**Six-axis collaborative robot arm for small workshops**

**Who needs it and why**
- Small fabrication shops, buying through our dealers' catalogue, want to automate short welding runs beside a person.
- They have no robot engineer. They teach the arm by hand and move it between benches.

**What it must do**
- Carry 6 kg at 1460.7 mm reach, from the base's turning axis to the centre of the tool face.
- Repeat a taught point within ±0.1 mm.
- Turn the first three axes at 180°/s or more and the last three at 300°/s or more.
- Turn the elbow at least 150° each way and every other axis at least 300°.
- Hold its position with full load when power fails, and let a trapped person be freed without drive power.
- Offer teaching controls, a visible status signal and 24 V, 1 A at the tool end.
- Weigh no more than 22 kg.

**What it must fit**
- Tools: ISO 9409-1-50-4-M6.
- Our pedestal: four M8 screws on a 155 mm circle. The arm must go on in one orientation only.
- Our controller: 48 V DC, 260 W on average, EtherCAT.

**Where it works**
- Grinding dust, spatter and washing down: IP65.
- No loose cables along the arm to snag or burn.
- Robot safety to ISO 10218-1.

**Service**
- A dealer must be able to fit any joint from stock without hand fitting.

**Volume and cost**
- 500 arms a year.
- Build cost of the arm, without controller: €6,500 or less.
- Tooling for the whole arm: €120,000 or less.

---

## What full reach asks of each joint

The payload alone puts 6 × 9.81 × 1.45 = 85 N m on the shoulder. With the estimated weight of the links, the static loads are about 190 N m at the shoulder, 80 at the elbow and 11 at the first wrist joint. Starts and stops come on top.

The tool sits 1.46 m from the base, so a very small joint error shows. Play of 3 arc minutes in one gearbox moves the tool 0.00087 × 1460 = 1.3 mm. The target is 0.1 mm.

## Six turning joints, three sizes

The arm has a base joint, three parallel middle axes and two wrist axes square to each other. Shoulder to elbow is 670 mm and elbow to wrist 626 mm. The forearm runs beside the upper arm, so the elbow can fold 165° without the two meeting.

| Choice | Taken | Alternative | Why it loses |
|---|---|---|---|
| Reducer | Strain wave | Planetary, 3 arc minutes | 1.3 mm of play at the tool |
| Drive sizes | Three | One, the shoulder's | Reducers alone add 3 × 1.56 kg in the wrist: 4.7 × 9.81 × 1.3 = 60 N m more, so 250 against 240 rated |
| Links | One-piece hollow castings | Tubes with bonded ends | More joints in the load path, and the forearm needs a quarter bend |
| Cables | Through the joints | Along the outside | They snag and catch spatter |
| Link joints | Collar with radial screws | Axial bolted flange | M5 heads outside a 67.5 mm neck need a rim of about 78 mm radius |

Three sizes also serve the cost aim: the two large drives share their turned parts, boards and spares, and so do the three wrist drives.

## Torque, speed and holding

| | J1, J2 | J3 | J4 to J6 |
|---|---|---|---|
| Motor × ratio × efficiency | 2.9 × 120 × 0.7 = 244 N m | 1.24 × 120 × 0.7 = 104 | 0.54 × 80 × 0.75 = 32 |
| Rated / peak, N m | 240 / 450 | 100 / 200 | 32 / 56 |
| Reducer limit, mean / peak, N m | 281 / 459 | 140 / 217 | 35 / 56 |
| Largest static load, N m | 190 | 80 | 11 |
| Brake × ratio | 384 N m | 192 | 50 |
| Speed | 4200 rpm × 6 / 120 = 210°/s | 210°/s | 4800 × 6 / 80 = 360°/s |

Each brake holds the estimated static load. The reducer's friction helps it, so J1 slips only near 384 / 0.7 = 549 N m: over the peak limit, under the momentary 892. How many such slips the reducers bear must be worked out. Crossed rollers in the reducer carry the link, so the motor's ball bearings carry only the rotor and the wave generator's thrust.

A 19-bit encoder on the output reads 12 µrad, or 0.02 mm at full reach. A second one on the motor serves the drive. Output position is absolute within a turn and the processor stores which turn it is, so the arm needs no homing.

## Joints that a dealer can exchange

Each drive is built as a cartridge and slid into its housing from the output side. Pilots centre it and a relieved pin clocks it, so the two do not fight.

At each of the nine seams a spigot enters a collar with an H7/g6 fit. The parts are gauged and not paired. Radial button screws clamp the collar under an orange silicone band. An M5 screw keeps at least (6.5 − 1.1 − 1.8) kN × 0.15 = 540 N of friction after closing the play and embedding. The worst placed is estimated to need 450 N. In the wrist an M3 keeps 150 N. With 20 screws the worst placed would need 130, a margin of only 15%, so each wrist seam has 22: 130 × 20 / 22 = 118 N, which leaves 27%.

## Thin shells at 500 a year

The upper arm's waist is 102 mm across with a 4 mm wall. Its section modulus is 29,000 mm³, so 450 N m gives 15.5 MPa there.

Eight cast shapes are needed. At about €40,000 a tool, die casting would take €320,000, far over the tooling limit. The cavities also widen behind their ends, so a steel core could not be drawn out. Sand casting with a core solves both. It asks for walls of about 3.5 to 4.6 mm, rounded inside corners and 2 mm of stock on fitting faces. The castings are treated to T6, because the threads must bear the seam screws' preload, and machined afterwards.

| Pieces | Material | Process |
|---|---|---|
| Base, housings, upper arm, forearm | A356, T6 | Sand cast, machined, painted |
| Output flanges, motor carriers, rear plates, tool body and flange | 6061-T6 | Turned, drilled, anodised |
| Rotor shafts | 42CrMo4 | Turned, seal track hardened, seats ground |
| Cable tubes | Stainless 304 | Cut from ground tube, seal track chromed |
| Caps | PC-ABS V0 | Injection moulded |
| Bands; slide rings | Silicone; acetal | Cut from extruded tube; turned |
| Cap and base gaskets | Closed-cell foam | Die cut |
| Heat plates, base cover | 5052-H32 | Laser cut |
| Light windows | Acrylic | Laser cut |
| Boards | FR4 | Etched and soldered |

Reducers, motors, brakes, bearings, encoders, seals, connectors and screws are bought.

## Keeping water out and heat moving

Lip seals close the turning gaps, O-rings the spigots and foam the caps. Seam screws end in blind holes, so water cannot follow a thread inside. The first three drive boards pass their heat through a soft pad to an aluminium plate on the housing. Motor heat leaves through carrier and reducer case. Temperatures at rated torque are to be tested.

## A loom that twists

Loose cores run through a tube in each joint, 16 mm in the bore for the first three and 10 mm for the wrist. The supply plugs are slim enough to pass ready made. Ties before the plugs keep twist off the contacts, and a loose turn beside the joint, or at the elbow the forearm's bend, takes up movement.

The free length is short: about 0.55 m at J1 and 0.25 m at J4. A full turn therefore twists the cores by about 650 and 1440° per metre. Torsion cables are commonly rated to about 360° per metre. Even ±150° of travel would give 150 / 0.25 = 600 at J4, so it needs a longer loop or cores rated for this. Life is the main open question.

Motors, brakes and logic have separate 48 V rails. A stop opens the first two and leaves the tool powered. To free someone, the brake and logic rails are fed alone and a button under the joint's cap lifts its brake.

## Both ends of the arm

The foot has four 9 mm holes on the 155 mm circle. Two 8 mm dowel holes 150° apart allow one orientation, once the pedestal has matching dowels. The tool end has the ISO face, two buttons, six light windows and a 24 V, 1.5 A socket.

## Order of assembly and service

1. Build each cartridge on the bench, then fit it in its housing with output flange, encoder and board.
2. Join base, J1, J2, upper arm, J3, forearm, wrist and tool end, drawing the loom through at each seam and tightening its screws crosswise before the next.
3. Master the joints, settle the bands in their grooves and fit the caps.

For service, a cap gives access to board and plugs. Removing a band exposes the seam screws, which are renewed because their thread lock is used up.

## Check against the brief

| Target | Verdict |
|---|---|
| 6 kg payload | To be tested; drive torques suffice on estimated link weights |
| Reach 1460.7 mm | Met in nominal sizes: with the tool tilted 10°, √(1451.2² + 167.6²) = 1460.8 mm. A forearm 1 mm shorter would miss it by 0.8 mm, so the links' lengths need tolerances upward only |
| ±0.1 mm | To be tested |
| Axis speeds | Met by motor speed and ratio: 210 against 180°/s, 360 against 300. The tool's top speed of 3 m/s allows J1 and J2 180°/s only within 3 / 3.14 = 0.96 m; the buyer must say if that will do |
| Axis travel | Set to ±165° at the elbow and ±360° elsewhere. Missed at J2 on a bench, which the elbow meets about 100° from upright; in some poses the arm meets itself first; loom life to be tested. To swing 150° each way, J2 needs a slim pedestal higher than 670 × cos 30° − 201 + 63 = 442 mm, at which the elbow just touches |
| Hold on power failure | Brakes exceed the estimated loads; to be tested |
| Freeing a person | Missed for quick help: a cap must come off first, which costs time. The pendant must get a battery-fed button that lifts one brake in short pulses while held; its battery, wiring and program are still to be worked out, and the release is to be tested. A helper must bear the arm meanwhile, at full reach about 190 / 1.45 = 131 N at the tool, or it sinks onto the person |
| Controls, status, 24 V 1 A | Buttons, light windows and a 1.5 A socket are fitted; the tool board's lamps and 24 V supply, and guiding by hand, are to be tested |
| 22 kg | Missed: estimated 24.5 kg, of which the reducers take 6.7. Losing 2.5 kg takes lighter, dearer drives: will the buyer accept 24.5 kg? |
| Tool and pedestal faces | Met for tool face and bolts. One orientation is missed until the buyer agrees to two dowels in the pedestal |
| 48 V, EtherCAT | 48 V met: at full speed the motors ask 42 V at most; EtherCAT to be tested with the controller |
| 260 W average | To be tested on a welding cycle |
| IP65 | To be tested, as is weld spatter on caps, bands and windows |
| ISO 10218-1 | Missed: the axis limits are not safety-rated yet. How a second processor in each joint reads the angle and stops the drive is still to be worked out; the rest is to be tested |
| No loose cables outside | Met for the arm's own cables. A torch's hose can't pass the wrist's 10 mm tubes and hangs outside: a guide for it isn't in the model yet and must be worked out |
| Joint exchange | Fits allow it; to be tested |
| €6,500 build cost | Not costed; shared drives serve it, but quotes for bought parts and castings are needed |
| €120,000 tooling | Not costed; sand casting serves it, but eight patterns with core boxes and three cap moulds are still to be priced |

Two further weak spots stay open. There are no hard stops, so travel depends on the controller. Its axis limits must be safety-rated, with a second processor in each joint to check the first, or one fault could drive the arm into someone. All axes cannot use peak torque and top speed together, so the controller must plan moves within the supply current, to be proved on the welding cycle.

Four things still hold up the release. The model that follows does not have the first.

1. Work out the second processors, the pendant's button and the guide for the torch's hose, then program and prove brake lifting and axis limits with the controller.
2. Test the wrist seams for slip at peak load.
3. Agree pedestal, weight and the tool's top speed with the buyer.
4. Get the quotes, settle the loom, the links' tolerances and how many brake slips the reducers bear, and pass the tests left open above.

design.py (build123d, millimetres) builds the pieces and their assembly, and ends with product, the parts list, where each made piece names the folder of its shop programs. Its other words: bodies: what moves as one, the first standing still; joins: how the copies of a body hold; joints: a tree, each at 0 in the pose drawn; couples: gears, screws, belts and cables; cables: drawn only; order: each copy with the way it comes from, and how far; show: about six seconds of the product at work; stands: false if it is held, hung or bolted down; mounted: what a wall, door or bench holds; yearly: how many are made in a year; spec: the ratings, loads, sizes and flows of such a product; drives: what moves each axis; tools: tool points with their payload; unit: two parts of one bought reducer or screw; tolerances: datums, sizes and fits that matter, by piece. Part 1 of 3:

FILE: design.py
"""Six-axis collaborative arm: 6 kg at 1460.7 mm."""

from collections import defaultdict, namedtuple
from functools import cache
from math import acos, atan2, cos, degrees, hypot, radians, sin, tan
from types import SimpleNamespace as Sizes

from build123d import *


# ---------------------------------------------------------------- sizes

UPPER_ARM, FOREARM = 670, 626  # between the axes
UPPER_ARM_LEAN, FOREARM_LEAN, WRIST_LEAN, BASE_TURN = 59.5, -47.5, -37.8, -23

WALL, ARM_WALL, CAST_RADIUS, STOCK = 3.5, 4, 3, 2  # cast walls, their inside corners, and what is machined off a fitting face
CORE_PRINT = 25
FIT, SEAM_FIT, CLOSE_FIT, GLUE_GAP, PRESS = 0.02, 0.02, 0.005, 0.03, 0.01  # on the radius
RUBBER_PRESS, BAND_GRIP = 0.08, 0.3  # how far a lip seal's jacket and a band are drawn into their seats
LEAD_IN = 0.5
RUNNING_GAP = 0.5  # between a housing and its output flange

# Metric screws: pitch, clearance hole, cap head, countersunk head, hexagon socket.
Thread = namedtuple("Thread", "pitch clear head sunk key")
METRIC = {2: Thread(0.4, 2.4, 3.8, 0, 1.5), 2.5: Thread(0.45, 2.9, 4.5, 5.6, 2), 3: Thread(0.5, 3.4, 5.5, 6.72, 2.5),
          4: Thread(0.7, 4.5, 7, 8.96, 3), 5: Thread(0.8, 5.5, 8.5, 0, 4), 6: Thread(1, 6.6, 10, 0, 5), 8: Thread(1.25, 9, 13, 0, 6)}
Button = namedtuple("Button", "head height key seat")
BUTTON = {3: Button(5.7, 1.65, 2, 6.8), 5: Button(9.5, 2.75, 3, 10)}  # ISO 7380
HEAD_SINK, SEAT_CORNER, SEALING_WASHER = 0.2, 1.5, 0.5

# A seam: a collar under the band takes a spigot, a pin clocks it, and radial screws on flat seats clamp the collar on it
# The fit is H7/g6, gauged and not paired, so any spare joint goes on. The seam is pressed shut while its 10.9 screws are tightened crosswise (M5 to 6.5 kN, M3 to 2.5 kN).
# At the widest play a screw spends up to 1.1 kN (M3 0.5) on closing the collar, and loses 1.8 kN (1.0) to 8 um of embedding. At a friction of 0.15 it then
# holds 600 N in a large seam, 540 at the elbow and 150 in the wrist; peak torque and bending together ask 450, 380 and 118 N of the worst placed one.
HEAVY_SEAM = dict(band=2, collar=10, slide=2, spigot_length=14, spigot_wall=13, seam_screw=(5, 10), screw_at=5)
LIGHT_SEAM = dict(band=1.5, collar=8, slide=1.5, spigot_length=11, spigot_wall=9.5, seam_screw=(3, 8), screw_at=4.6)
NECK_STEP = 0.5
SEAM_CORD, GROOVE_WIDTH, GROOVE_DEPTH, GROOVE_LAND = 1.5, 2, 1.15, 1.8
NOSE_STEP, NOSE_LENGTH, NOSE_LAND = 0.7, 4.2, 1.2  # the O-ring sits on a narrower nose, and passes the collar's holes untouched
PIN, PIN_AT, SLOT_WIDTH, SLOT_DEPTH = 3, 3.5, 3.04, 5.5
# A pin beside a pilot has a diamond head: it clocks the piece, and leaves the centring to the pilot. Its shoulder and a blind hole keep it in
Diamond = namedtuple("Diamond", "head head_length shank shank_length")
SMALL_PIN, LARGE_PIN = Diamond(4, 3.5, 3, 4.5), Diamond(5, 4, 4, 6)
DIAMOND_LAND, DIAMOND_WIDTH, DIAMOND_NECK, DIAMOND_FIT, DIAMOND_ROOM = 0.25, 0.85, 0.5, 0.01, 0.5  # land and width are shares of the head
ZERO_NOTCH, ZERO_NOTCH_DEPTH, ZERO_NOTCH_LENGTH = 3, 1.2, 2.5  # a joint is mastered where a gauge drops into this notch and the collar's slot

# Plugs; no kind mates with another's socket. Sizes: across the wires, along them, the socket's height and that of the plug's head
# Heavy contacts stand on legs (number, x, y) in holes; the light ones lie on pads (x, y) of one size.
Connector = namedtuple("Connector", "rating grams width depth height head legs leg_pad leg_hole pads pad")
CONNECTORS = {
    # The two kinds for supply and bus are slim enough to be drawn lengthwise through their cable tubes, ready made.
    "Power": Connector("2 x 35 A (70 A peak) and 6 x 3 A", 3, 11, 20, 4.5, 5.5, [(n, x, y) for n, x in ((1, -7.2), (2, 7.2)) for y in (-2.2, 2.2)], 2.8, 1.5,
                       [(x, y) for x in (2.2, 0, -2.2) for y in (-3.2, 3.2)], (1.1, 2.4)),
    "Wrist": Connector("2 x 20 A (35 A peak) and 6 x 3 A", 1, 7, 14, 2.7, 4, [(1, -5, 0), (2, 5, 0)], 2.8, 1.5,
                       [(x, y) for x in (1.8, 0, -1.8) for y in (-1.9, 1.9)], (0.9, 2)),
    "Motor": Connector("3 x 35 A (70 A peak) and 2 x 1 A", 2.8, 17, 12, 5, 4.5, [(k + 2, x, 5.4 * k) for k in (-1, 0, 1) for x in (-1.3, 1.3)], 2.8, 1.5,
                       [(4.7, -2.7), (4.7, 2.7)], (1.6, 1.1)),
    "Wrist motor": Connector("3 x 15 A and 2 x 1 A", 0.9, 12, 8, 3.5, 3.4, [(k + 2, 0, 4 * k) for k in (-1, 0, 1)], 2.6, 1.4, [(2.9, -2), (2.9, 2)], (1.4, 1)),
    "Signal": Connector("6 x 2 A", 0.3, 8, 5, 3.5, 3.4, [], 0, 0, [(x, y) for y in (-2, 0, 2) for x in (1.3, -1.3)], (1.8, 1.1)),
    "Two pole": Connector("2 x 3 A", 0.3, 6, 6, 3.5, 3.4, [], 0, 0, [(0, -1.3), (0, 1.3)], (3, 1.3)),
    # These two pass lengthwise through the tapped holes of the tool's socket and buttons, on the leads that those come with.
    "Tool lead": Connector("6 x 2 A, slim", 0.2, 5, 8, 2.5, 2.5, [], 0, 0, [(x, y) for x in (2.4, 0, -2.4) for y in (-1.2, 1.2)], (1.4, 1.6)),
    "Button lead": Connector("2 x 1 A", 0.1, 4.5, 5, 2.5, 2.2, [], 0, 0, [(0, -1), (0, 1)], (3, 1))}
BOARD, LEG_PLAY, LEG_TAIL = 1.6, 0.15, 2
MOTOR_LEAD, BRAKE_LEAD, ENCODER_LEAD, TUBE_LEAD = 120, -88, -152, -120  # round the joint, from the neck
POSTS, BRAKE_SCREWS, RING_SCREW = (60, 180, 300), (0, 120, 240), 145
BOARD_TURN = MOTOR_LEAD - 90  # a drive board's motor socket is on its own +y

# The loom that passes the joints: loose torsion-rated cores. Diameter, colour and place in the bundle of
# the motor rail and its return, the bus's two twisted pairs, and the logic and run rails
LOOMS = {
    "Power": ((3.2, "red", -1.6, 0), (3.2, "black", 1.6, 0), (1.6, "green", -0.8, 2.25), (1.6, "blue", 0.8, 2.25), (1.2, "orange", -0.6, -1.95), (1.2, "yellow", 0.6, -1.95)),
    "Wrist": ((2.1, "red", -1.35, -0.3), (2.1, "black", 1.35, -0.3), (1.6, "green", -0.8, 1.45), (1.6, "blue", 0.8, 1.45), (1.2, "orange", -0.6, -1.75), (1.2, "yellow", 0.6, -1.75)),
    "Tool": ((2.1, "black", -0.25, -0.9), (1.6, "green", -0.8, 0.85), (1.6, "blue", 0.8, 0.85), (1.2, "orange", 1.35, -0.45))}
# A clamp is a cable tie on a foot. Drawn tight, its eye has this diameter, and is shorter round than the closest packing of the cores
CLAMP_EYE = {"Power": 5.7, "Wrist": 4.4, "Tool": 3.5}
CLAMP_LENGTH, CLAMP_WALL, CLAMP_LOCK, CLAMP_FOOT, CLAMP_GAP = 3, 0.8, 2.4, 1.2, 2
CLAMP_PEG, CLAMP_PEGS, CLAMP_RIM = 2, {"Power": 6.4, "Wrist": 5.2}, 1.4  # a peg, the distance between two, and the foot round them
STAND_OFF, STAND_FOOT = 20, 16  # a clamp on a cast wall holds the loom this far from it

# Shaft, encoders and board, shared by the first three joints and by the last three
ARM_DRIVE = dict(
    drive="Arm", bearing=("6805", 12.5, 14.4, 18.5, 7), input_seal=(16, 4), shaft_bore=10, rotor_seat=14, cam_press=0.025, rotor_stop=15.5, flat=0.7,
    snap_ring=("SW25", 12, 1.5), tube=9, tube_seal=3, tube_bush=4, tube_boss=13, tube_seat=9, carrier_wall=2.5, carrier_flange=4, plate_spigot=8, plate_flange=2, plate_screw=(3, 8),
    lead_hole=10, lead_slot=4, brake=36, brake_pilot=19, brake_disc=28, post_circle=32, post_screw=3, brake_screw=16, post_stud=6, board_screw=8,
    reader=1.6, ring=23, ring_length=7, ring_gap=2, set_screw=(3, 4), board=45, neck_plug="Power", motor_plug="Motor", plug_face=40, motor_face=42,
    tube_bend=12.5, cable_way=52, motor_wire=2.6, cap_post=13, cap_risers=(0, 30, 0), heat_plate=3)
WRIST_DRIVE = dict(
    drive="Wrist", bearing=("6803", 8.5, 9.95, 13, 5), input_seal=(11, 3), shaft_bore=6.5, rotor_seat=9.5, cam_press=0.02, rotor_stop=10.5, flat=0.6,
    snap_ring=("SW17", 8.15, 1.75), tube=6, tube_seal=3, tube_bush=3, tube_boss=9, tube_seat=6.5, carrier_wall=2, carrier_flange=3, plate_spigot=6.5, plate_flange=1.5, plate_screw=(2.5, 6),
    lead_hole=7, lead_slot=3, brake=24, brake_pilot=13, brake_disc=17.5, post_circle=21, post_screw=2.5, brake_screw=12, post_stud=4, board_screw=5,
    reader=1, ring=15, ring_length=4.3, ring_gap=1.4, set_screw=(2, 3), board=30, neck_plug="Wrist", motor_plug="Wrist motor", plug_face=26.5, motor_face=27.5,
    tube_bend=8.5, cable_way=34, motor_wire=1.6, cap_post=15, cap_risers=(0, 20, 0), heat_plate=0)
TUBE_WALL, TUBE_FLAT, TUBE_PRESS, TUBE_STOP = 1, 0.3, 0.025, 2
WAVE_GAP, WINDING_GAP, SPLINE_PILOT, BRAKE_PILOT, CAM_FLAT, ROTOR_PRESS = 0.6, 1, 3.5, 1.5, 0.4, 0.02
SNAP_RING, SNAP_GROOVE, SNAP_SLIT = 1.2, 1.3, 2  # a Seeger SW snap ring behind the rear bearing: thickness, its standard groove, and the gap between its ends
DISC_HUB, DISC_FLOAT = 1, 0.5  # the brake disc's hub begins this far inside the brake, and is this far off the shaft's shoulder, so that the disc slides on to its friction plate
GREASE_CORD, GREASE_GROOVE, HUB_GAP = 1, (1.4, 0.75), 0.1  # between circular spline and motor carrier, and between hub and cable tube
BUSH_WALL, BUSH_RIM, BUSH_LENGTH, BUSH_GAP, BUSH_SLIT = 0.4, 0.6, 4, 0.15, 0.2
LUG_CLEARANCE = 2.5  # between a board and the cast lugs

# The heat of the first three drives goes through a soft pad into a plate that is bolted on the housing's lugs
PLATE_BORE, PLATE_RADIUS, PLATE_EAR, PLATE_POST_HOLE, PLATE_STUD = 15, 41, 4.5, 8, 9
PAD_LENGTH, PAD_WIDTH, PAD, PAD_GAP = 38, 15, 2.5, 1.9
LEG_CLEARANCE, PLATE_WEB = 2, 3  # the plate is cut away this far round the pads of the sockets' legs; its narrowest web

# Caps: a screw in a shallow well at each post. It clamps a steel sleeve, not the plastic; the posts set the gap that squeezes the foam gasket by a third.
CAP_DRAFT, GASKET, GASKET_GAP, GASKET_WIDTH = 1, 2, 1.35, 3
CAP_SCREW, CAP_STUD, CAP_SLEEVE, CAP_WASHER, WELL, WELL_DEPTH, LUG_HEIGHT = (3, 8), 6, 4.5, 6.3, 3.4, 4.3, 11
RELIEF = 0.8


def joint_size(**sizes):
    """The sizes of one joint (radii, not diameters), and its stations along the axis from the housing's front face."""
    s = Sizes(**sizes)
    s.neck_radius = s.radius - NECK_STEP
    s.collar_radius = s.neck_radius - s.band
    s.gland = s.spigot - NOSE_STEP
    s.seam_angles = evenly(s.seam_screws)
    s.gear_angles, s.output_angles, s.carrier_angles = evenly(s.gear_screws), evenly(s.output_screws), evenly(s.carrier_screws)
    _, s.journal, s.inner_ring, s.bearing_seat, s.bearing_width = s.bearing
    s.snap_name, s.snap_root, s.snap_height = s.snap_ring
    s.shaft_end = s.journal - 0.5
    s.cam_bore = s.shaft_end - 0.5
    s.flange_front = -s.slide - s.spigot_length
    s.tube_front = s.hub_at - s.tube_seat
    s.carrier_at = s.cup_at + s.cup_length
    s.spline_at = s.carrier_at - SPLINE_PILOT - s.spline_width
    s.cam_length = s.spline_width - 0.5
    s.carrier_radius = s.stator + s.carrier_wall
    s.bearing_at = s.carrier_at - 0.5 + s.input_seal[1]
    s.washer_at = s.bearing_at - WAVE_GAP
    s.floor_at = s.bearing_at + s.bearing_width
    s.stack_at = s.floor_at + WINDING_GAP + s.winding
    s.leads_at = s.stack_at + s.stack + s.winding / 2
    s.plate_at = s.stack_at + s.stack + s.winding + WINDING_GAP
    s.snap_at = s.plate_at + s.bearing_width
    s.brake_at = s.plate_at + s.plate_spigot + s.plate_flange
    s.posts_at = s.brake_at + s.brake_length
    s.reader_at = s.posts_at + s.posts[0]
    s.board_at = s.reader_at + s.reader + s.posts[1]
    s.shaft_length = s.reader_at - s.ring_gap - s.spline_at
    s.output_ring_at = s.reader_at + s.reader + s.ring_gap
    s.tube_length = s.output_ring_at + s.ring_length + 0.5 - s.tube_front
    s.boss_at = s.top - WELL_DEPTH - s.cap_wall
    return s


def evenly(count):
    return tuple(360 * (k + 0.5) / count for k in range(count))


# Reducers are of the light kind, with an aluminium case round the steel rings. Their grams are those of the metal as drawn:
# case, outer ring, rollers, inner ring, circular spline, flexspline, wave generator.
LARGE = joint_size(
    name="Large", radius=68, blend=9, rim=52.5, slope=0.31, top=81, cap_edge=5, cap_wall=2.5, cap_circle=58.5, lug=4, lug_spot=5,
    relief_top=8, relief_slope=0.45, relief_apex=-36, relief_flank=0.93, relief_tip=9, relief_wing=35,
    # Strain-wave reducer of size 32, its motor and its brake
    spigot=60, seam_screws=28, gear_size=32, ratio=120, gear_flange=65, seat=10, seat_ring=8, seat_bore=56.5, gear_circle=60.5, gear_screw=(4, 12), gear_screws=24,
    gear_cord=1.5, gear_body=56.2, hub_at=-10, hub=48, race=54, race_at=14, roller=4, output_seal=(53, 4.5),
    cup=41, cup_boss=26, cup_at=0, cup_length=44, spline_width=14, spline_rim=47, pilot=43.5, output_circle=37, output_screw=(8, 16), output_screws=8, output_pin=LARGE_PIN,
    carrier_circle=50, carrier_screw=(4, 10), carrier_screws=6, pocket=(22, 38), stator=42.5, stator_bore=29.5, stack=26, winding=7,
    gear_limits=(281, 459, 892), gear_grams=(223, 186, 76, 659, 428, 101, 340), motor="2.9 N m 25 A", motor_grams=(495, 175), rated=240, peak=450, speed=210,
    drive_name="Arm", brake_length=19, brake_watts=10, brake_torque=3.2, brake_grams=(365, 35), posts=(10, 12), tube_plug="Power", inlet="tube",
    **HEAVY_SEAM, **ARM_DRIVE)
ELBOW = joint_size(
    name="Elbow", radius=63, blend=7, rim=50.5, slope=0.28, top=75, cap_edge=5, cap_wall=2.5, cap_circle=53.5, lug=4, lug_spot=5,
    relief_top=8, relief_slope=0.45, relief_apex=-33, relief_flank=0.93, relief_tip=9, relief_wing=32,
    # Strain-wave reducer of size 25, its motor and its brake
    spigot=55, seam_screws=16, gear_size=25, ratio=120, gear_flange=60, seat=10, seat_ring=8, seat_bore=51.5, gear_circle=55.5, gear_screw=(4, 12), gear_screws=12,
    gear_cord=1.5, gear_body=46, hub_at=-10, hub=38.5, race=44, race_at=12.5, roller=3.5, output_seal=(43.5, 4.5),
    cup=32, cup_boss=20, cup_at=0, cup_length=36, spline_width=10, spline_rim=37.5, pilot=35, output_circle=27, output_screw=(6, 16), output_screws=8, output_pin=LARGE_PIN,
    carrier_circle=41.5, carrier_screw=(4, 10), carrier_screws=6, pocket=(22, 31), stator=34.5, stator_bore=24, stack=18, winding=6.5,
    gear_limits=(140, 217, 395), gear_grams=(187, 121, 47, 439, 272, 58, 159), motor="1.24 N m 11 A", motor_grams=(255, 90), rated=100, peak=200, speed=210,
    drive_name="Elbow", brake_length=17, brake_watts=7, brake_torque=1.6, brake_grams=(320, 35), posts=(10, 25), tube_plug="Wrist", inlet="neck",
    **HEAVY_SEAM, **ARM_DRIVE)
WRIST = joint_size(
    name="Wrist", radius=42, blend=6, rim=33.5, slope=0.35, top=60, cap_edge=2.5, cap_wall=2, cap_circle=34, lug=3.5, lug_spot=4,
    relief_top=10, relief_slope=0.33, relief_apex=-24, relief_flank=1, relief_tip=5, relief_wing=20,
    # Strain-wave reducer of size 17, its motor and its brake
    spigot=36, seam_screws=22, gear_size=17, ratio=80, gear_flange=39.5, seat=7, seat_ring=5.5, seat_bore=32.3, gear_circle=35.5, gear_screw=(3, 8), gear_screws=8,
    gear_cord=1, gear_body=32, hub_at=-8, hub=26.5, race=30.4, race_at=8, roller=2.3, output_seal=(29.5, 3),
    cup=21.8, cup_boss=13.6, cup_at=-1.5, cup_length=28.5, spline_width=6.5, spline_rim=26, pilot=24, output_circle=18, output_screw=(4, 10), output_screws=6, output_pin=SMALL_PIN,
    carrier_circle=29.1, carrier_screw=(2, 8), carrier_screws=9, pocket=None, stator=25, stator_bore=17, stack=14, winding=4,
    gear_limits=(35, 56, 113), gear_grams=(54, 41, 14, 148, 112, 28, 54), motor="0.54 N m 5.5 A", motor_grams=(100, 35), rated=32, peak=56, speed=360,
    drive_name="Wrist", brake_length=14, brake_watts=6, brake_torque=0.62, brake_grams=(108, 12), posts=(6, 7), tube_plug="Wrist", inlet="neck",
    **LIGHT_SEAM, **WRIST_DRIVE)
SIZES = (LARGE, ELBOW, WRIST)

# Housings, from the crossing of their two axes: to the front face, and to the shoulder of the neck.
Housing = namedtuple("Housing", "name size front neck")
LARGE_HOUSING = Housing("Large housing", LARGE, 86, 74)
ELBOW_HOUSING = Housing("Elbow housing", ELBOW, 86, 64)
WRIST_1_HOUSING = Housing("Wrist 1 housing", WRIST, 64, 48)
WRIST_2_HOUSING = Housing("Wrist 2 housing", WRIST, 56.5, 52.5)
WRIST_3_HOUSING = Housing("Wrist 3 housing", WRIST, 46.5, 48)

# Base
FOOT, FOOT_HEIGHT, BASE_HEIGHT, BASE_COLLAR = 87, 29.5, 100, 13
BASE_FLARE = ((FOOT, FOOT_HEIGHT), (80.5, 44), (74.5, 60), (70, 78), (LARGE.neck_radius, BASE_HEIGHT))
BOLT_CIRCLE, BOLT, BOLT_BORE, BOLT_BORE_DEPTH, BOLT_ANGLES = 77.5, 8, 15, 9, (0, 90, 180, 270)
POCKET_BACK, POCKET_WIDTH, POCKET_SPREAD, BASE_DRAFT = 69.3, 21, 55, 1
BASE_DOWEL, BASE_DOWEL_DEPTH, BASE_DOWEL_ANGLES = 8, 10, (15, 165)  # not opposite, so that the base mounts one way only
BASE_MOUTH, BASE_LEDGE, GASKET_SEAT, COVER, COVER_THICKNESS, COVER_CIRCLE, COVER_SCREW = 55, 10, 59, 68, 2, 62.5, (3, 6)
CHAMBER = ((58, 14), (66, 14), (71, 5.5), (80, 5.5), (80, 28), (75, 43), (69, 60), (63, 84), (58, 84))  # cored out of each rib
CHAMBER_ANGLE = 32
RECEPTACLE_ANGLE, RECEPTACLE_HEIGHT, RECEPTACLE_SEAT, RECEPTACLE_THREAD, RECEPTACLE_SPOT = 135, 16.5, 84.5, (20, 1.5), 25
BASE_CLAMP_ANGLE, BASE_CLAMP_HEIGHT = 180, 26

# Upper arm: radius and distance from the shoulder end.
UPPER_LENGTH = UPPER_ARM - LARGE_HOUSING.neck - LARGE.collar - ELBOW_HOUSING.neck - ELBOW.collar
WAIST = 51
SHOULDER_FLARE = ((LARGE.neck_radius, 0), (61, 24), (55.6, 50), (52.3, 91), (WAIST, 156))
ELBOW_FLARE = ((WAIST, 428), (52.6, 459), (55.8, 476), (61, 493), (ELBOW.neck_radius, 504))
UPPER_CLAMPS = (166, 418)

# Forearm: sections that fan round the bend, each by its inner point (x, z), its outer point (x, z) and its half width.
FOREARM_RADIUS, FOREARM_OFFSET = 43, 51
FOREARM_LENGTH = FOREARM - WRIST_1_HOUSING.neck - WRIST.collar
BEND = ((62.5, 0, -62.5, 0, 62.5), (62.7, 1.7, -57, 29, 62), (63.3, 3.3, -42, 52.5, 61), (64.3, 4.7, -21, 69.5, 59),
        (66, 6, 4, 81, 56.5), (69, 7, 32, 89, 53.5), (75, 7.6, 61, 93, 50), (85, 8, 89, 94.5, 47.5), (101, 8, 114, 94.6, 45),
        (121, 8, 134, 94.3, 43.8), (140, 8, 150, 94.1, 43.4), (156, 8, 162, 94, 43.2), (169, 8, 171, 94, 43.1), (178, 8, 178, 94, 43))
FOREARM_TAPER = 30  # the tube narrows to the wrist band
FOREARM_WALLS = (4.6, 4.2)  # at the elbow, and in the tube
FOREARM_CLAMPS = (190, FOREARM_LENGTH - 40)

# Tool end, from the shoulder under its band.
TOOL_RADIUS, TOOL_BODY, TOOL_WEB, TOOL_BORE, TOOL_PILOT = 42.5, 36.5, 4.5, 20, 2
TOOL_PLATE, TOOL_EDGE, TOOL_FLANGE, TOOL_ROOT = 5.5, 3, 14.5, 2.5
# ISO 9409-1-50-4-M6: rim 63 h8, recess 31.5 H7, four M6 and a 6 H7 dowel hole on a circle of 50.
ISO_RIM, ISO_RECESS, ISO_DEPTH, ISO_CIRCLE, ISO_THREAD, ISO_DOWEL = 31.5, 15.75, 6, 25, 6, 6
TOOL_SCREW, TOOL_SCREW_CIRCLE, TOOL_SCREWS = (3, 10), 25, evenly(8)
TOOL_PIN_ANGLE = 180  # a pin clocks the flange on the body
TOOL_BOARD, TOOL_POST, TOOL_POST_CIRCLE, TOOL_POSTS = 33.5, 6, 30, (75, 195, 315)  # the board comes out past the fittings' leads
WINDOW_AT, WINDOW, WINDOW_SLOT, WINDOW_SAW, WINDOW_SAW_AT, WINDOW_ANGLES = 30, 1.5, 1.6, 9, 44.5, (45, 105, 165, 225, 285, 345)
LIGHT_GROOVE, LIGHT_GROOVE_WIDTH = 36.5, 3  # it opens the windows' slots to the lamps
FITTING_THREAD, FITTING_SPOT, FITTING_SEAT, FITTING_LENGTH = (8, 1), 11, 42.1, 6.5  # a fitting ends inside the wall
TOOL_SEAL = 38.5  # the O-ring under the tool flange
TOOL_SOCKET, TOOL_BUTTONS = (195, 20), ((317, 18), (167, 20))  # angle from the dowel hole, and distance
FLUSH_BUTTON, RAISED_BUTTON = 1.4, 4  # above their seats
TOOL_INLET = -110  # the loom's socket, on the board
TOOL_PLUGS = {"socket": ("Tool lead", 215), "free drive": ("Button lead", 337), "teach": ("Button lead", 183)}

# ---------------------------------------------------------------- features

Drilling = namedtuple("Drilling", "kind d depth places sink pitch spare", defaults=(0, 0, 2))  # kinds: drill, tap, ream; spare: pitches drilled beyond the tap
POINT = tan(radians(90 - 118 / 2))


def broken(corners):
    """A closed profile; a third number at a corner is its chamfer."""
    points = []
    for before, corner, after in zip([corners[-1], *corners], corners, [*corners[1:], corners[0]]):
        at = Vector(*corner[:2])
        cuts = [at + (Vector(*other[:2]) - at).normalized() * corner[2] for other in (before, after)] if corner[2:] else [at]
        points += [(round(p.X, 4), round(p.Y, 4)) for p in cuts]
    return points


def round_off(corners, radius):
    """Fillets these corners of the sketch that is being built."""
    for corner in corners:
        fillet(vertices().sort_by_distance(corner)[0], radius)


def outline(corners, plane=Plane.XZ, rounded=(), radius=CAST_RADIUS):
    with BuildSketch(plane) as sketch:
        with BuildLine():
            Polyline(*broken(corners), close=True)
        make_face()
        round_off(rounded, radius)
    return sketch.sketch


def turned(corners, rounded=(), radius=CAST_RADIUS):
    with BuildPart() as part:
        revolve(outline(corners, Plane.XZ, rounded, radius), Axis.Z)
    return part.part


def ring(inner, outer, low, high):
    return [(inner, low), (outer, low), (outer, high), (inner, high)]


def from_rear(radius, z, angles):
    """Places on a circle, for what goes in toward -z."""
    return [Rot(0, 0, a) * Pos(radius, 0, z) for a in angles]


def from_front(radius, z, angles):
    return [at * Rot(180, 0, 0) for at in from_rear(radius, z, angles)]


def from_outside(radius, z, angles):
    return [at * Rot(0, 90, 0) for at in from_rear(radius, z, angles)]


def tapped(size, depth, places, pitch=0):
    return Drilling("tap", size, depth, places, 0, pitch or METRIC[size].pitch)


def cleared(size, depth, places):
    return Drilling("drill", METRIC[size].clear, depth, places)


def countersunk(size, depth, places):
    return Drilling("drill", METRIC[size].clear, depth, places, METRIC[size].sunk + 2 * HEAD_SINK)


def reamed(d, depth, places):
    return Drilling("ream", d, depth, places)


def pilot_hole(hole):
    """Diameter and full depth of what is drilled first."""
    if hole.kind == "tap":
        return round(hole.d - hole.pitch, 2), hole.depth + hole.spare * hole.pitch
    return (round(hole.d - 0.2, 1), hole.depth + 0.5) if hole.kind == "ream" else (hole.d, hole.depth)


def drill(*holes):
    """Cuts the holes in the part that is being built."""
    for hole in holes:
        r, (core, deep) = hole.d / 2, pilot_hole(hole)
        mouth = [(hole.sink / 2 + 0.1, 0.1), (r, r - hole.sink / 2)] if hole.sink else [(r, 0.1)]
        step = [(r, -hole.depth), (core / 2, -hole.depth)] if deep > hole.depth else []
        bit = turned([(0, 0.1), *mouth, *step, (core / 2, -deep), (0, -deep - POINT * core / 2)])
        with Locations(*hole.places):
            add(bit, mode=Mode.SUBTRACT)


def threads(*holes):
    """The tapped holes of a piece, as the product lists them."""
    return [{"male": False, "d": h.d, "pitch": h.pitch, "from": at.position, "to": (at * Pos(0, 0, -h.depth)).position}
            for h in holes if h.kind == "tap" for at in h.places]


def moved(frame, holes):
    return [hole._replace(places=[frame * at for at in hole.places]) for hole in holes]


def frame(origin, z, x):
    return Plane(origin, x_dir=x, z_dir=z).location


def way(place, local=(0, 0, 1)):
    return (place * Pos(*local)).position - place.position


# ---------------------------------------------------------------- seams
# In a seam's own coordinates the collar ends at z = 0 and lies below it, and the pin is on +x.

def head_seat(s):
    """Radius of the flats on which the heads lie, sunk under the band."""
    return s.collar_radius - BUTTON[s.seam_screw[0]].height - HEAD_SINK


def collar_holes(s):
    return cleared(s.seam_screw[0], head_seat(s) - s.spigot + 1, from_outside(head_seat(s), -s.screw_at, s.seam_angles))


def spigot_holes(s):
    """All blind and drilled to a stop, so that none passes the O-ring by."""
    (size, length), wall = s.seam_screw, s.collar_radius - s.spigot
    depth = round(length - head_seat(s) + s.spigot + 1.5 * METRIC[size].pitch, 2)
    return [tapped(size, depth, from_outside(s.spigot, -s.screw_at, s.seam_angles))._replace(spare=1.5),
            reamed(PIN - 2 * PRESS, pin_length(s) - wall + 1, from_outside(s.spigot, -PIN_AT, [0]))]


def pin_length(s):
    return s.collar


def bore_depth(s):
    """Right through the collar's ring."""
    return s.spigot_length + 5


def collar_step(s):
    """Depth of the cone that leads the O-ring into its bore."""
    return s.spigot_length - NOSE_LENGTH


def collar_bore(s):
    return [(0, 0), (s.spigot + LEAD_IN, 0), (s.spigot, -LEAD_IN), (s.spigot, -collar_step(s) - 0.1), (s.gland, -collar_step(s) - 0.1 - NOSE_STEP),
            (s.gland, -bore_depth(s)), (0, -bore_depth(s))]


def spigot_profile(s):
    """From the shoulder to the tip, with the O-ring's groove."""
    r, nose, root, groove = s.spigot - SEAM_FIT, s.gland - 2 * FIT, s.gland - GROOVE_DEPTH, NOSE_LAND - s.spigot_length
    return [(r, 0), (r, -collar_step(s), 0.3), (nose, -collar_step(s)), (nose, groove + GROOVE_WIDTH), (root, groove + GROOVE_WIDTH), (root, groove), (nose, groove),
            (nose, -s.spigot_length, LEAD_IN)]


def machine_collar(s, seam):
    """Bore, pin slot, head seats and screw holes, in the part that is being built."""
    size = s.seam_screw[0]
    with BuildSketch(Plane(seam)) as seats, PolarLocations(head_seat(s) + size, s.seam_screws, s.seam_angles[0]):
        RectangleRounded(2 * size, BUTTON[size].seat + 2 * SEAT_CORNER, SEAT_CORNER)
    extrude(seats.sketch, s.collar, dir=way(seam, (0, 0, -1)), mode=Mode.SUBTRACT)
    with Locations(seam):
        add(turned(collar_bore(s)), mode=Mode.SUBTRACT)
        with Locations((s.spigot, 0, 0)):
            Box(s.collar + 2, SLOT_WIDTH, 2 * SLOT_DEPTH, mode=Mode.SUBTRACT)
    drill(*moved(seam, [collar_holes(s)]))


def collar_room(s, length):
    """The core in a collar and for this length below it: it leaves a thick ring for the bore."""
    bore, inside, low = s.gland - STOCK, s.neck_radius - WALL, -s.spigot_length - 1
    corner = (inside, low - 1)
    return turned([(0, 2 * CORE_PRINT), (bore, 2 * CORE_PRINT), (bore, low), corner, (inside, -length), (0, -length)], [corner])


# ---------------------------------------------------------------- housings and caps
# z runs along the joint toward the cap, and the neck points to +x.

def rim_plane(s, lift=0):
    return Plane((0, 0, s.rim), x_dir=(1, 0, s.slope), z_dir=(-s.slope, 0, 1)).offset(lift)


def neck_seam(h):
    return frame((h.neck + h.size.collar, 0, 0), (1, 0, 0), (0, 0, 1))


@cache
def housing_skin(name):
    """Barrel and neck with their blend and the shield on the back, all still too long."""
    s = next(s for s in SIZES if s.name == name)
    with BuildPart() as shield:
        with BuildSketch(Plane.YZ):
            wing = s.relief_apex + s.radius * s.relief_flank
            Polygon((0, s.relief_apex), (s.radius, wing), (-s.radius, wing), align=None)
            fillet(vertices().sort_by(Axis.Y)[0], s.relief_tip)
        extrude(amount=-2 * s.radius)
        Cylinder(s.radius + RELIEF, 4 * s.radius, mode=Mode.INTERSECT)
        split(bisect_by=Plane((-s.radius, 0, s.relief_top), z_dir=(-s.relief_slope, 0, 1)), keep=Keep.BOTTOM)
        split(bisect_by=Plane.YZ.offset(-s.relief_wing), keep=Keep.BOTTOM)
    with BuildPart() as skin:
        Cylinder(s.radius, 4 * s.radius, rotation=(0, 0, 180))
        with BuildSketch(Plane.YZ):
            Circle(s.neck_radius)
        extrude(amount=2 * s.radius)
        fillet(edges().filter_by(GeomType.BSPLINE), s.blend)
        add(shield.part)
    return skin.part


def lug_seats(s):
    return [from_rear(s.cap_circle, s.boss_at - s.cap_post - s.heat_plate - riser, [angle])[0] for angle, riser in zip(POSTS, s.cap_risers)]


def housing_room(h):
    """What the core leaves free: all but the wall, the reducer's seat, the collar's ring and three lugs"""
    s, inside = h.size, h.size.radius - WALL
    recess, bore, ring_end = s.gear_flange - STOCK, s.seat_bore - STOCK, s.seat + s.seat_ring
    corners, end = [(recess, s.seat - STOCK), (inside, ring_end)], h.front + s.top + 2 * CORE_PRINT
    barrel = turned([(0, -2 * CORE_PRINT), (recess, -2 * CORE_PRINT), corners[0], (bore, s.seat - STOCK), (bore, ring_end), corners[1], (inside, end), (0, end)],
                    corners, STOCK)
    with BuildPart() as lug:
        with BuildSketch(Plane.XY.offset(STOCK)):
            SlotCenterPoint((s.lug * 2, 0), (0, 0), 2 * s.lug)
        extrude(amount=-STOCK - LUG_HEIGHT)
    with BuildPart() as room:
        add(Pos(0, 0, -h.front) * Rot(0, 0, 180) * barrel)
        add(neck_seam(h) * collar_room(s, h.neck + s.collar))
        add(Pos(0, 0, -h.front) * turned(ring(bore, inside + 1, s.seat, ring_end)), mode=Mode.SUBTRACT)
        with Locations(*lug_seats(s)):
            add(lug.part, mode=Mode.SUBTRACT)
    return room.part


def seat_holes(s):
    """From the housing's front face."""
    return [tapped(s.gear_screw[0], s.seat_ring + 1.5, from_front(s.gear_circle, s.seat, s.gear_angles)),
            reamed(SMALL_PIN.shank - 2 * PRESS, s.seat_ring + 1, from_front(s.gear_circle, s.seat, [180]))]


def lug_holes(s):
    return [tapped(CAP_SCREW[0], CAP_STUD + 1, lug_seats(s))]


def housing_threads(h):
    return threads(*moved(Pos(0, 0, -h.front), seat_holes(h.size)), *lug_holes(h.size))


def zero_notch_at(s):
    return s.radius - ZERO_NOTCH_DEPTH + ZERO_NOTCH / 2


def housing(h):
    s = h.size
    seat = turned([(0, 0), (s.gear_flange + LEAD_IN, 0), (s.gear_flange, LEAD_IN), (s.gear_flange, s.seat), (s.seat_bore, s.seat),
                   (s.seat_bore, s.seat + s.seat_ring + 0.5), (0, s.seat + s.seat_ring + 0.5)])
    with BuildPart() as part:
        add(housing_skin(s.name))
        split(bisect_by=Plane.XY.offset(-h.front))
        split(bisect_by=Plane.YZ.offset(h.neck), keep=Keep.BOTTOM)
        with BuildSketch(Plane.YZ.offset(h.neck)):
            Circle(s.collar_radius)
        extrude(amount=s.collar)
        add(housing_room(h), mode=Mode.SUBTRACT)
        split(bisect_by=rim_plane(s), keep=Keep.BOTTOM)
        with Locations((0, 0, -h.front)):
            add(seat, mode=Mode.SUBTRACT)
        with Locations(*lug_seats(s)):
            Cylinder(s.lug_spot, LUG_HEIGHT, align=(Align.CENTER, Align.CENTER, Align.MIN), mode=Mode.SUBTRACT)
        with BuildSketch(Plane.XY.offset(-h.front)):
            SlotCenterPoint((zero_notch_at(s) + 3, 0), (zero_notch_at(s), 0), ZERO_NOTCH)
        extrude(amount=ZERO_NOTCH_LENGTH, mode=Mode.SUBTRACT)
        drill(*moved(Pos(0, 0, -h.front), seat_holes(s)), *lug_holes(s))
        machine_collar(s, neck_seam(h))
    return part.part


def make_large_housing():
    return housing(LARGE_HOUSING)


def make_elbow_housing():
    return housing(ELBOW_HOUSING)


def make_wrist_1_housing():
    return housing(WRIST_1_HOUSING)


def make_wrist_2_housing():
    return housing(WRIST_2_HOUSING)


def make_wrist_3_housing():
    return housing(WRIST_3_HOUSING)


def cap_dome(s, inset=0, below=0):
    """The cap's outside, or with an inset its inside, carried on below the rim."""
    low = s.rim - s.slope * s.radius
    narrowing = tan(radians(CAP_DRAFT / 1.5))
    with BuildPart() as part:
        revolve(outline([(0, low - below), (s.radius - inset + below * narrowing, low - below),
                         (s.radius - inset - (s.top - inset - low) * narrowing, s.top - inset), (0, s.top - inset)]), Axis.Z)
        fillet(edges().filter_by(GeomType.CIRCLE).sort_by(Axis.Z)[-1], max(s.cap_edge - inset, 1))
    return part.part


def cap_wells(s):
    """The wells, and the holes for the sleeves."""
    lean, clear = tan(radians(CAP_DRAFT)) * WELL_DEPTH, CAP_SLEEVE / 2 - FIT
    well = turned([(0, 1), (WELL, 1), (WELL, 0), (WELL - lean, -WELL_DEPTH), (clear, -WELL_DEPTH), (clear, s.boss_at - s.top), (0, s.boss_at - s.top)])
    return [at * well for at in from_rear(s.cap_circle, s.top, POSTS)]


def cap_hollow(s, below=5):
    with BuildPart() as boss:
        with BuildSketch(Plane.XY.offset(s.boss_at)):
            SlotCenterPoint((s.cap_circle + 10, 0), (s.cap_circle, 0), 2 * WELL + 1.6 * s.cap_wall)
        extrude(amount=s.top - s.boss_at, taper=-CAP_DRAFT)
    with BuildPart() as part:
        add(cap_dome(s, s.cap_wall, below))
        with PolarLocations(0, len(POSTS), POSTS[0]):
            add(boss.part, mode=Mode.SUBTRACT)
    return part.part


def cap(s):
    with BuildPart() as part:
        add(cap_dome(s, below=2))
        split(bisect_by=rim_plane(s, GASKET_GAP))
        add(cap_hollow(s), mode=Mode.SUBTRACT)
        add(cap_wells(s), mode=Mode.SUBTRACT)
    return part.part


def make_large_cap():
    return cap(LARGE)


def make_elbow_cap():
    return cap(ELBOW)


def make_wrist_cap():
    return cap(WRIST)


def gasket_ovals(s):
    """Half axes of the outer and the inner edge."""
    outer = s.radius - 0.3
    long = outer * Vector(1, s.slope).length
    return (long, outer), (long - GASKET_WIDTH - 0.1, outer - GASKET_WIDTH - 0.1)


def cap_gasket(s):
    outer, inner = gasket_ovals(s)
    with BuildPart() as part:
        with BuildSketch():
            Ellipse(*outer)
            Ellipse(*inner, mode=Mode.SUBTRACT)
        extrude(amount=GASKET)
    return part.part


def make_large_gasket():
    return cap_gasket(LARGE)


def make_elbow_gasket():
    return cap_gasket(ELBOW)


def make_wrist_gasket():
    return cap_gasket(WRIST)


def band(s, width):
    return turned(ring(s.collar_radius - BAND_GRIP, s.neck_radius, 0, width))


def make_base_band():
    return band(LARGE, BASE_COLLAR)


def make_large_band():
    return band(LARGE, LARGE.collar)


def make_elbow_band():
    return band(ELBOW, ELBOW.collar)


def make_wrist_band():
    return band(WRIST, WRIST.collar)


def slide_ring_profile(s):
    """It keeps the band off the housing that turns beside it."""
    return ring(s.collar_radius + 0.05, s.neck_radius + 0.1, 0, s.slide - 0.1)


def make_large_slide_ring():
    return turned(slide_ring_profile(LARGE))


def make_elbow_slide_ring():
    return turned(slide_ring_profile(ELBOW))


def make_wrist_slide_ring():
    return turned(slide_ring_profile(WRIST))


# ---------------------------------------------------------------- base

BASE_SEAM = Pos(0, 0, BASE_HEIGHT + BASE_COLLAR)
COVER_DEPTH = COVER_THICKNESS + 0.4
RECEPTACLE = from_outside(RECEPTACLE_SEAT, RECEPTACLE_HEIGHT, [RECEPTACLE_ANGLE])[0]


def base_skin(under=0, over=0):
    """The flared foot with its four bolt pockets; under and over lengthen it."""
    lean, top = tan(radians(BASE_DRAFT)), BASE_HEIGHT + over
    with BuildPart() as pockets:
        for z in (FOOT_HEIGHT, BASE_HEIGHT):
            with BuildSketch(Plane.XY.offset(z)):
                near, half = POCKET_BACK - 5, POCKET_WIDTH + 2 * lean * (z - FOOT_HEIGHT) - 2
                far = half + (FOOT - near) * tan(radians(POCKET_SPREAD))
                Polygon((near, -half), (FOOT, -far), (FOOT + 5, 0), (FOOT, far), (near, half), align=None)
        loft(ruled=True)
        add(turned([(0, FOOT_HEIGHT), (POCKET_BACK, FOOT_HEIGHT), (POCKET_BACK - lean * (BASE_HEIGHT - FOOT_HEIGHT) + 0.1, BASE_HEIGHT), (0, BASE_HEIGHT)]), mode=Mode.SUBTRACT)
    with BuildPart() as part:
        with BuildSketch(Plane.XZ):
            with BuildLine():
                Spline(*BASE_FLARE)
                collar = [(LARGE.neck_radius - lean * over, top)] if over else []
                Polyline(BASE_FLARE[-1], *collar, (0, top), (0, -under), (FOOT + lean * (FOOT_HEIGHT + under), -under), BASE_FLARE[0])
            make_face()
        revolve(axis=Axis.Z)
        with PolarLocations(0, len(BOLT_ANGLES)):
            add(pockets.part, mode=Mode.SUBTRACT)
    return part.part

def base_room():
    """The core's room, with a chamber in each rib"""
    s, inside = LARGE, LARGE.neck_radius - WALL
    low, top = BASE_HEIGHT + BASE_COLLAR - s.spigot_length - 1, BASE_HEIGHT + BASE_COLLAR + STOCK
    with BuildPart() as chamber:
        revolve(outline(CHAMBER, rounded=CHAMBER[1:-1]), Axis.Z, CHAMBER_ANGLE)
        fillet(faces().filter_by(GeomType.PLANE).filter_by(Axis.Z, reverse=True).edges().filter_by(lambda e: hypot(e.center().X, e.center().Y) > CHAMBER[0][0] + 0.1), STOCK)
    with BuildPart() as part:
        corners = [(inside, BASE_LEDGE), (inside, low - 7)]
        add(turned([(0, -STOCK), (BASE_MOUTH, -STOCK), (BASE_MOUTH, BASE_LEDGE), *corners, (s.gland - STOCK, low - 1), (s.gland - STOCK, top), (0, top)], corners))
        with PolarLocations(0, len(BOLT_ANGLES), 45 - CHAMBER_ANGLE / 2):
            add(chamber.part)
    return part.part


def base_under_holes():
    return [cleared(BOLT, FOOT_HEIGHT - BOLT_BORE_DEPTH + 1, from_front(BOLT_CIRCLE, 0, BOLT_ANGLES)),
            reamed(BASE_DOWEL, BASE_DOWEL_DEPTH, from_front(BOLT_CIRCLE, 0, BASE_DOWEL_ANGLES)),
            tapped(COVER_SCREW[0], COVER_SCREW[1] - COVER_THICKNESS + 0.8, from_front(COVER_CIRCLE, COVER_DEPTH, BOLT_ANGLES))]


def receptacle_hole():
    return tapped(RECEPTACLE_THREAD[0], 8, [RECEPTACLE], RECEPTACLE_THREAD[1])


def make_base():
    with BuildPart() as part:
        add(base_skin())
        with BuildSketch(Plane.XY.offset(BASE_HEIGHT)):
            Circle(LARGE.collar_radius)
        extrude(amount=BASE_COLLAR)
        add(base_room(), mode=Mode.SUBTRACT)
        Cylinder(COVER + 0.3, 2 * COVER_DEPTH, mode=Mode.SUBTRACT)
        Cylinder(GASKET_SEAT, 2 * (COVER_DEPTH + GASKET_GAP), mode=Mode.SUBTRACT)
        with Locations(*from_rear(BOLT_CIRCLE, FOOT_HEIGHT, BOLT_ANGLES)):
            Cylinder(BOLT_BORE / 2, 2 * BOLT_BORE_DEPTH, mode=Mode.SUBTRACT)
        with Locations(RECEPTACLE * Pos(0, 0, 3)):
            Cylinder(RECEPTACLE_SPOT / 2, 6, mode=Mode.SUBTRACT)
        drill(*base_under_holes(), receptacle_hole())
        machine_collar(LARGE, BASE_SEAM)
    return part.part


def cover_holes():
    return [countersunk(COVER_SCREW[0], COVER_THICKNESS + 1, from_front(COVER_CIRCLE, 0, BOLT_ANGLES))._replace(sink=METRIC[COVER_SCREW[0]].sunk)]


def make_base_cover():
    with BuildPart() as part:
        with BuildSketch():
            Circle(COVER)
        extrude(amount=COVER_THICKNESS)
        drill(*cover_holes())
    return part.part


def make_base_gasket():
    with BuildPart() as part:
        with BuildSketch():
            Circle(GASKET_SEAT - 0.2)
            Circle(BASE_MOUTH, mode=Mode.SUBTRACT)
        extrude(amount=GASKET)
    return part.part


# ---------------------------------------------------------------- upper arm and forearm

UPPER_SEAMS = ((LARGE, Location()), (ELBOW, frame((0, 0, UPPER_LENGTH), (0, 0, -1), (1, 0, 0))))


def flares(shoulder, elbow):
    """Draws the waist, and arcs that run smoothly out of it through these points."""
    Line(shoulder[-1], elbow[0])
    for points, heading in ((shoulder[::-1], (0, -1)), (elbow, (0, 1))):
        for start, end in zip(points, points[1:]):
            heading = TangentArc(start, end, tangent=heading) % 1


def upper_arm_skin():
    with BuildPart() as part:
        with BuildSketch(Plane.XZ):
            with BuildLine():
                flares(SHOULDER_FLARE, ELBOW_FLARE)
                Polyline(ELBOW_FLARE[-1], (ELBOW.neck_radius, UPPER_LENGTH), (0, UPPER_LENGTH), (0, 0), SHOULDER_FLARE[0])
            make_face()
        revolve(axis=Axis.Z)
    return part.part


def upper_arm_room():
    """The wall follows the flares, and thickens under the spigots"""
    low, high = LARGE.spigot - LARGE.spigot_wall, ELBOW.spigot - ELBOW.spigot_wall
    first, last = -LARGE.spigot_length - 2 * CORE_PRINT, UPPER_LENGTH + ELBOW.spigot_length + 2 * CORE_PRINT
    shoulder, elbow = ([(r - ARM_WALL, z) for r, z in flare] for flare in (SHOULDER_FLARE, ELBOW_FLARE))
    shoulder[0] = (shoulder[1][0] + 3.5, 10)
    with BuildPart() as part:
        with BuildSketch(Plane.XZ):
            with BuildLine():
                flares(shoulder, elbow)
                Polyline(elbow[-1], (high, UPPER_LENGTH - 2), (high, last), (0, last), (0, first), (low, first), (low, 2), shoulder[0])
            make_face()
            round_off([shoulder[0], elbow[-1]], CAST_RADIUS)
        revolve(axis=Axis.Z)
    return part.part


def upper_arm_holes():
    return [hole for s, seam in UPPER_SEAMS for hole in moved(seam, spigot_holes(s))]


def spigot(s):
    return turned([(0, 0), *spigot_profile(s), (0, -s.spigot_length)])


def make_upper_arm():
    with BuildPart() as part:
        add(upper_arm_skin())
        for s, seam in UPPER_SEAMS:
            add(seam * spigot(s))
        add(upper_arm_room(), mode=Mode.SUBTRACT)
        drill(*upper_arm_holes())
    return part.part


FOREARM_COLLAR = frame((0, 0, -ELBOW.collar), (0, 0, -1), (-1, 0, 0))
FOREARM_SPIGOT = frame((FOREARM_LENGTH, 0, FOREARM_OFFSET), (-1, 0, 0), (0, 0, 1))


def forearm_bend(first_wall=0, last_wall=0):
    with BuildPart() as part:
        for k, (inner_x, inner_z, outer_x, outer_z, half) in enumerate(BEND):
            wall = first_wall + (last_wall - first_wall) * k / (len(BEND) - 1)
            inner, outer = Vector(inner_x, 0, inner_z), Vector(outer_x, 0, outer_z)
            across = inner - outer
            with BuildSketch(Plane((inner + outer) / 2, x_dir=across, z_dir=across.cross(Vector(0, 1, 0)))):
                Ellipse(across.length / 2 - wall, half - wall)
        loft()
    return part.part


FOREARM_TUBE = FOREARM_LENGTH - BEND[-1][0]


def forearm_skin():
    tube = turned([(0, 0), (WRIST.neck_radius + 0.3, 0), (FOREARM_RADIUS, FOREARM_TAPER), (FOREARM_RADIUS, FOREARM_TUBE), (0, FOREARM_TUBE)])
    with BuildPart() as part:
        add(forearm_bend())
        add(FOREARM_SPIGOT * Rot(0, 0, 180) * tube)
    return part.part


def forearm_room():
    """The core's room"""
    bore, inside, first, low = WRIST.spigot - WRIST.spigot_wall, FOREARM_RADIUS - FOREARM_WALLS[1], -WRIST.spigot_length - 2 * CORE_PRINT, -ELBOW.spigot_length - 1
    tube = turned([(0, first), (bore, first), (bore, 2), (inside - 1, 12), (inside, FOREARM_TAPER), (inside, FOREARM_TUBE), (0, FOREARM_TUBE)], [(inside - 1, 12)], 10)
    with BuildPart() as part:
        add(forearm_bend(*FOREARM_WALLS))
        add(FOREARM_SPIGOT * Rot(0, 0, 180) * tube)
        with Locations(FOREARM_COLLAR):
            add(turned([(ELBOW.gland - STOCK, 0), (ELBOW.gland - STOCK, low), (ELBOW.radius - 2, low - 4), (ELBOW.radius - 2, 0)]), mode=Mode.SUBTRACT)
            add(turned(ring(0, ELBOW.gland - STOCK, low, 2 * CORE_PRINT)))
    return part.part


def make_forearm():
    with BuildPart() as part:
        add(forearm_skin())
        with BuildSketch():
            Circle(ELBOW.collar_radius)
        extrude(amount=-ELBOW.collar)
        add(FOREARM_SPIGOT * spigot(WRIST))
        add(forearm_room(), mode=Mode.SUBTRACT)
        machine_collar(ELBOW, FOREARM_COLLAR)
        drill(*moved(FOREARM_SPIGOT, spigot_holes(WRIST)))
    return part.part


# ---------------------------------------------------------------- tool end
# z runs toward the tool, and the dowel hole is on +x.

TOOL_SEAM = frame((0, 0, -WRIST.collar), (0, 0, -1), (1, 0, 0))
TOOL_WEB_AT = TOOL_BODY - TOOL_WEB
TOOL_BOARD_AT = Pos(0, 0, TOOL_WEB_AT - TOOL_POST) * Rot(180, 0, 0)


def tool_body_profile():
    s = WRIST
    return [(TOOL_BORE, TOOL_BODY, LEAD_IN), (TOOL_RADIUS, TOOL_BODY, LEAD_IN), (TOOL_RADIUS, 0, 0.3), (s.collar_radius, 0), (s.collar_radius, -s.collar),
            *[(r, -s.collar - z) for r, z in collar_bore(s)[1:5]], (s.gland, TOOL_WEB_AT), (TOOL_BORE, TOOL_WEB_AT)]


def fitting_places(fittings):
    return [from_outside(FITTING_SEAT, z, [angle])[0] for angle, z in fittings]


def tool_body_holes():
    return [cleared(TOOL_SCREW[0], TOOL_WEB + 1, from_rear(TOOL_SCREW_CIRCLE, TOOL_BODY, TOOL_SCREWS)),
            tapped(WRIST.post_screw, TOOL_WEB + 1, from_rear(TOOL_POST_CIRCLE, TOOL_BODY, TOOL_POSTS)),
            tapped(FITTING_THREAD[0], FITTING_SEAT - WRIST.gland + 2.5, fitting_places([TOOL_SOCKET, *TOOL_BUTTONS]), FITTING_THREAD[1]),
            reamed(SMALL_PIN.shank - 2 * PRESS, TOOL_WEB + 1, from_rear(TOOL_SCREW_CIRCLE, TOOL_BODY, [TOOL_PIN_ANGLE]))]


def make_tool_body():
    with BuildPart() as part:
        revolve(outline(tool_body_profile()), Axis.Z)
        with Locations(*from_rear(WINDOW_SAW_AT, WINDOW_AT, WINDOW_ANGLES)):
            Cylinder(WINDOW_SAW, WINDOW_SLOT, mode=Mode.SUBTRACT)
        with Locations((0, 0, WINDOW_AT)):
            Cylinder(LIGHT_GROOVE, LIGHT_GROOVE_WIDTH, mode=Mode.SUBTRACT)
        revolve(outline(ring(TOOL_SEAL, TOOL_SEAL + GROOVE_WIDTH, TOOL_BODY - GROOVE_DEPTH, TOOL_BODY)), Axis.Z, mode=Mode.SUBTRACT)
        with Locations(*fitting_places([TOOL_SOCKET, *TOOL_BUTTONS])):  # a flat seat for the seal of each fitting
            Cylinder(FITTING_SPOT / 2, 1, align=(Align.CENTER, Align.CENTER, Align.MIN), mode=Mode.SUBTRACT)
        drill(*tool_body_holes())
        machine_collar(WRIST, TOOL_SEAM)
    return part.part


def make_light_window():
    with BuildPart() as part:
        with BuildSketch():
            Circle(WINDOW_SAW - 0.1)
            with Locations((-WINDOW_SAW_AT, 0)):
                Circle(TOOL_RADIUS, mode=Mode.INTERSECT)
        extrude(amount=WINDOW)
    return part.part


def tool_flange_holes():
    return [tapped(ISO_THREAD, 9, from_rear(ISO_CIRCLE, TOOL_FLANGE, evenly(4))), reamed(ISO_DOWEL, 7, from_rear(ISO_CIRCLE, TOOL_FLANGE, [0])),
            tapped(TOOL_SCREW[0], 6.5, from_front(TOOL_SCREW_CIRCLE, 0, TOOL_SCREWS)),
            reamed(SMALL_PIN.head + FIT, SMALL_PIN.head_length + DIAMOND_ROOM, from_front(TOOL_SCREW_CIRCLE, 0, [TOOL_PIN_ANGLE]))]


def tool_flange_profile():
    return [(0, -TOOL_PILOT), (TOOL_BORE - FIT, -TOOL_PILOT, LEAD_IN), (TOOL_BORE - FIT, 0), (TOOL_RADIUS, 0, LEAD_IN), (TOOL_RADIUS, TOOL_PLATE),
            (ISO_RIM - PRESS, TOOL_PLATE), (ISO_RIM - PRESS, TOOL_FLANGE, 0.8), (ISO_RECESS, TOOL_FLANGE, LEAD_IN),
            (ISO_RECESS, TOOL_FLANGE - ISO_DEPTH), (0, TOOL_FLANGE - ISO_DEPTH)]


def make_tool_flange():
    with BuildPart() as part:
        revolve(outline(tool_flange_profile()), Axis.Z)
        step = edges().filter_by(GeomType.CIRCLE).filter_by_position(Axis.Z, TOOL_PLATE - 0.01, TOOL_PLATE + 0.01).sort_by(SortBy.RADIUS)
        fillet(step[-1], TOOL_EDGE)
        fillet(step[0], TOOL_ROOT)
        drill(*tool_flange_holes())
    return part.part


# ---------------------------------------------------------------- the made parts of a drive

HUB_GROOVE = (-RUNNING_GAP - GROOVE_LAND - GROOVE_WIDTH, -RUNNING_GAP - GROOVE_LAND)


def output_flange_profile(s):
    """z = 0 at the housing's front face. The reducer's hub is its pilot, and an O-ring on it keeps water from the output screws."""
    rim, root, stop, nose, (low, high) = s.hub + FIT, s.hub + GROOVE_DEPTH, s.tube - TUBE_WALL, s.tube_front - TUBE_STOP, HUB_GROOVE
    return [(s.tube - TUBE_PRESS, s.hub_at, 0.3), (rim, s.hub_at), (rim, low), (root, low), (root, high), (rim, high), (rim, -RUNNING_GAP, LEAD_IN),
            (s.collar_radius, -RUNNING_GAP, 0.3), (s.collar_radius, -s.slide),
            *[(r, z - s.slide, *c) for r, z, *c in spigot_profile(s)], (s.tube_boss, s.flange_front), (s.tube_boss, nose, LEAD_IN),
            (stop, nose, 0.3), (stop, s.tube_front), (s.tube - TUBE_PRESS, s.tube_front)]


def output_flange_holes(s):
    web = s.hub_at - s.flange_front
    return [cleared(s.output_screw[0], web + 1, from_front(s.output_circle, s.flange_front, s.output_angles)),
            reamed(s.output_pin.shank - 2 * PRESS, web + 1, from_front(s.output_circle, s.flange_front, [0])),
            *moved(Pos(0, 0, -s.slide), spigot_holes(s))]


def output_flange(s):
    with BuildPart() as part:
        revolve(outline(output_flange_profile(s)), Axis.Z)
        drill(*output_flange_holes(s))
    return part.part


def make_large_output_flange():
    return output_flange(LARGE)


def make_elbow_output_flange():
    return output_flange(ELBOW)


def make_wrist_output_flange():
    return output_flange(WRIST)


def carrier_profile(s):
    """z = 0 on the circular spline."""
    bore, step, seal, nose = s.stator + GLUE_GAP, s.stator - 1, s.input_seal[0], 0.5 - SPLINE_PILOT
    bearing, floor, stack, end = (z - s.carrier_at for z in (s.washer_at, s.floor_at, s.stack_at, s.plate_at + s.plate_spigot))
    return [(seal, nose, 0.3), (s.pilot - CLOSE_FIT, nose, LEAD_IN), (s.pilot - CLOSE_FIT, 0), (s.gear_body - 0.2, 0, 0.3), (s.gear_body - 0.2, s.carrier_flange),
            (s.carrier_radius, s.carrier_flange), (s.carrier_radius, end), (bore, end, LEAD_IN), (bore, stack), (step, stack), (step, floor),
            (s.bearing_seat + CLOSE_FIT, floor, LEAD_IN), (s.bearing_seat + CLOSE_FIT, bearing), (seal, bearing, 0.3)]


def carrier_holes(s):
    return [cleared(s.carrier_screw[0], s.carrier_flange + 0.5, from_front(s.carrier_circle, 0, s.carrier_angles)),
            countersunk(s.plate_screw[0], s.carrier_wall + 1, from_outside(s.carrier_radius, s.plate_at + s.plate_spigot / 2 - s.carrier_at, POSTS)),
            Drilling("drill", s.lead_hole, s.carrier_wall + 2, from_outside(s.carrier_radius, s.leads_at - s.carrier_at, [MOTOR_LEAD]))]


def pocket_floor(s):
    return s.floor_at - s.carrier_at - 3


def motor_carrier(s):
    with BuildPart() as part:
        revolve(outline(carrier_profile(s)), Axis.Z)
        if s.pocket:  # it holds the reducer's grease
            revolve(outline(ring(*s.pocket, -SPLINE_PILOT, pocket_floor(s))), Axis.Z, mode=Mode.SUBTRACT)
        drill(*carrier_holes(s))
        with Locations(*from_rear(s.stator, s.leads_at - s.carrier_at, [MOTOR_LEAD])):  # the stator's leads slide down this slot with their plug on
            Box(4 * s.carrier_wall, s.lead_slot, s.plate_at, align=(Align.CENTER, Align.CENTER, Align.MIN), mode=Mode.SUBTRACT)
    return part.part


def make_large_motor_carrier():
    return motor_carrier(LARGE)


def make_elbow_motor_carrier():
    return motor_carrier(ELBOW)


def make_wrist_motor_carrier():
    return motor_carrier(WRIST)
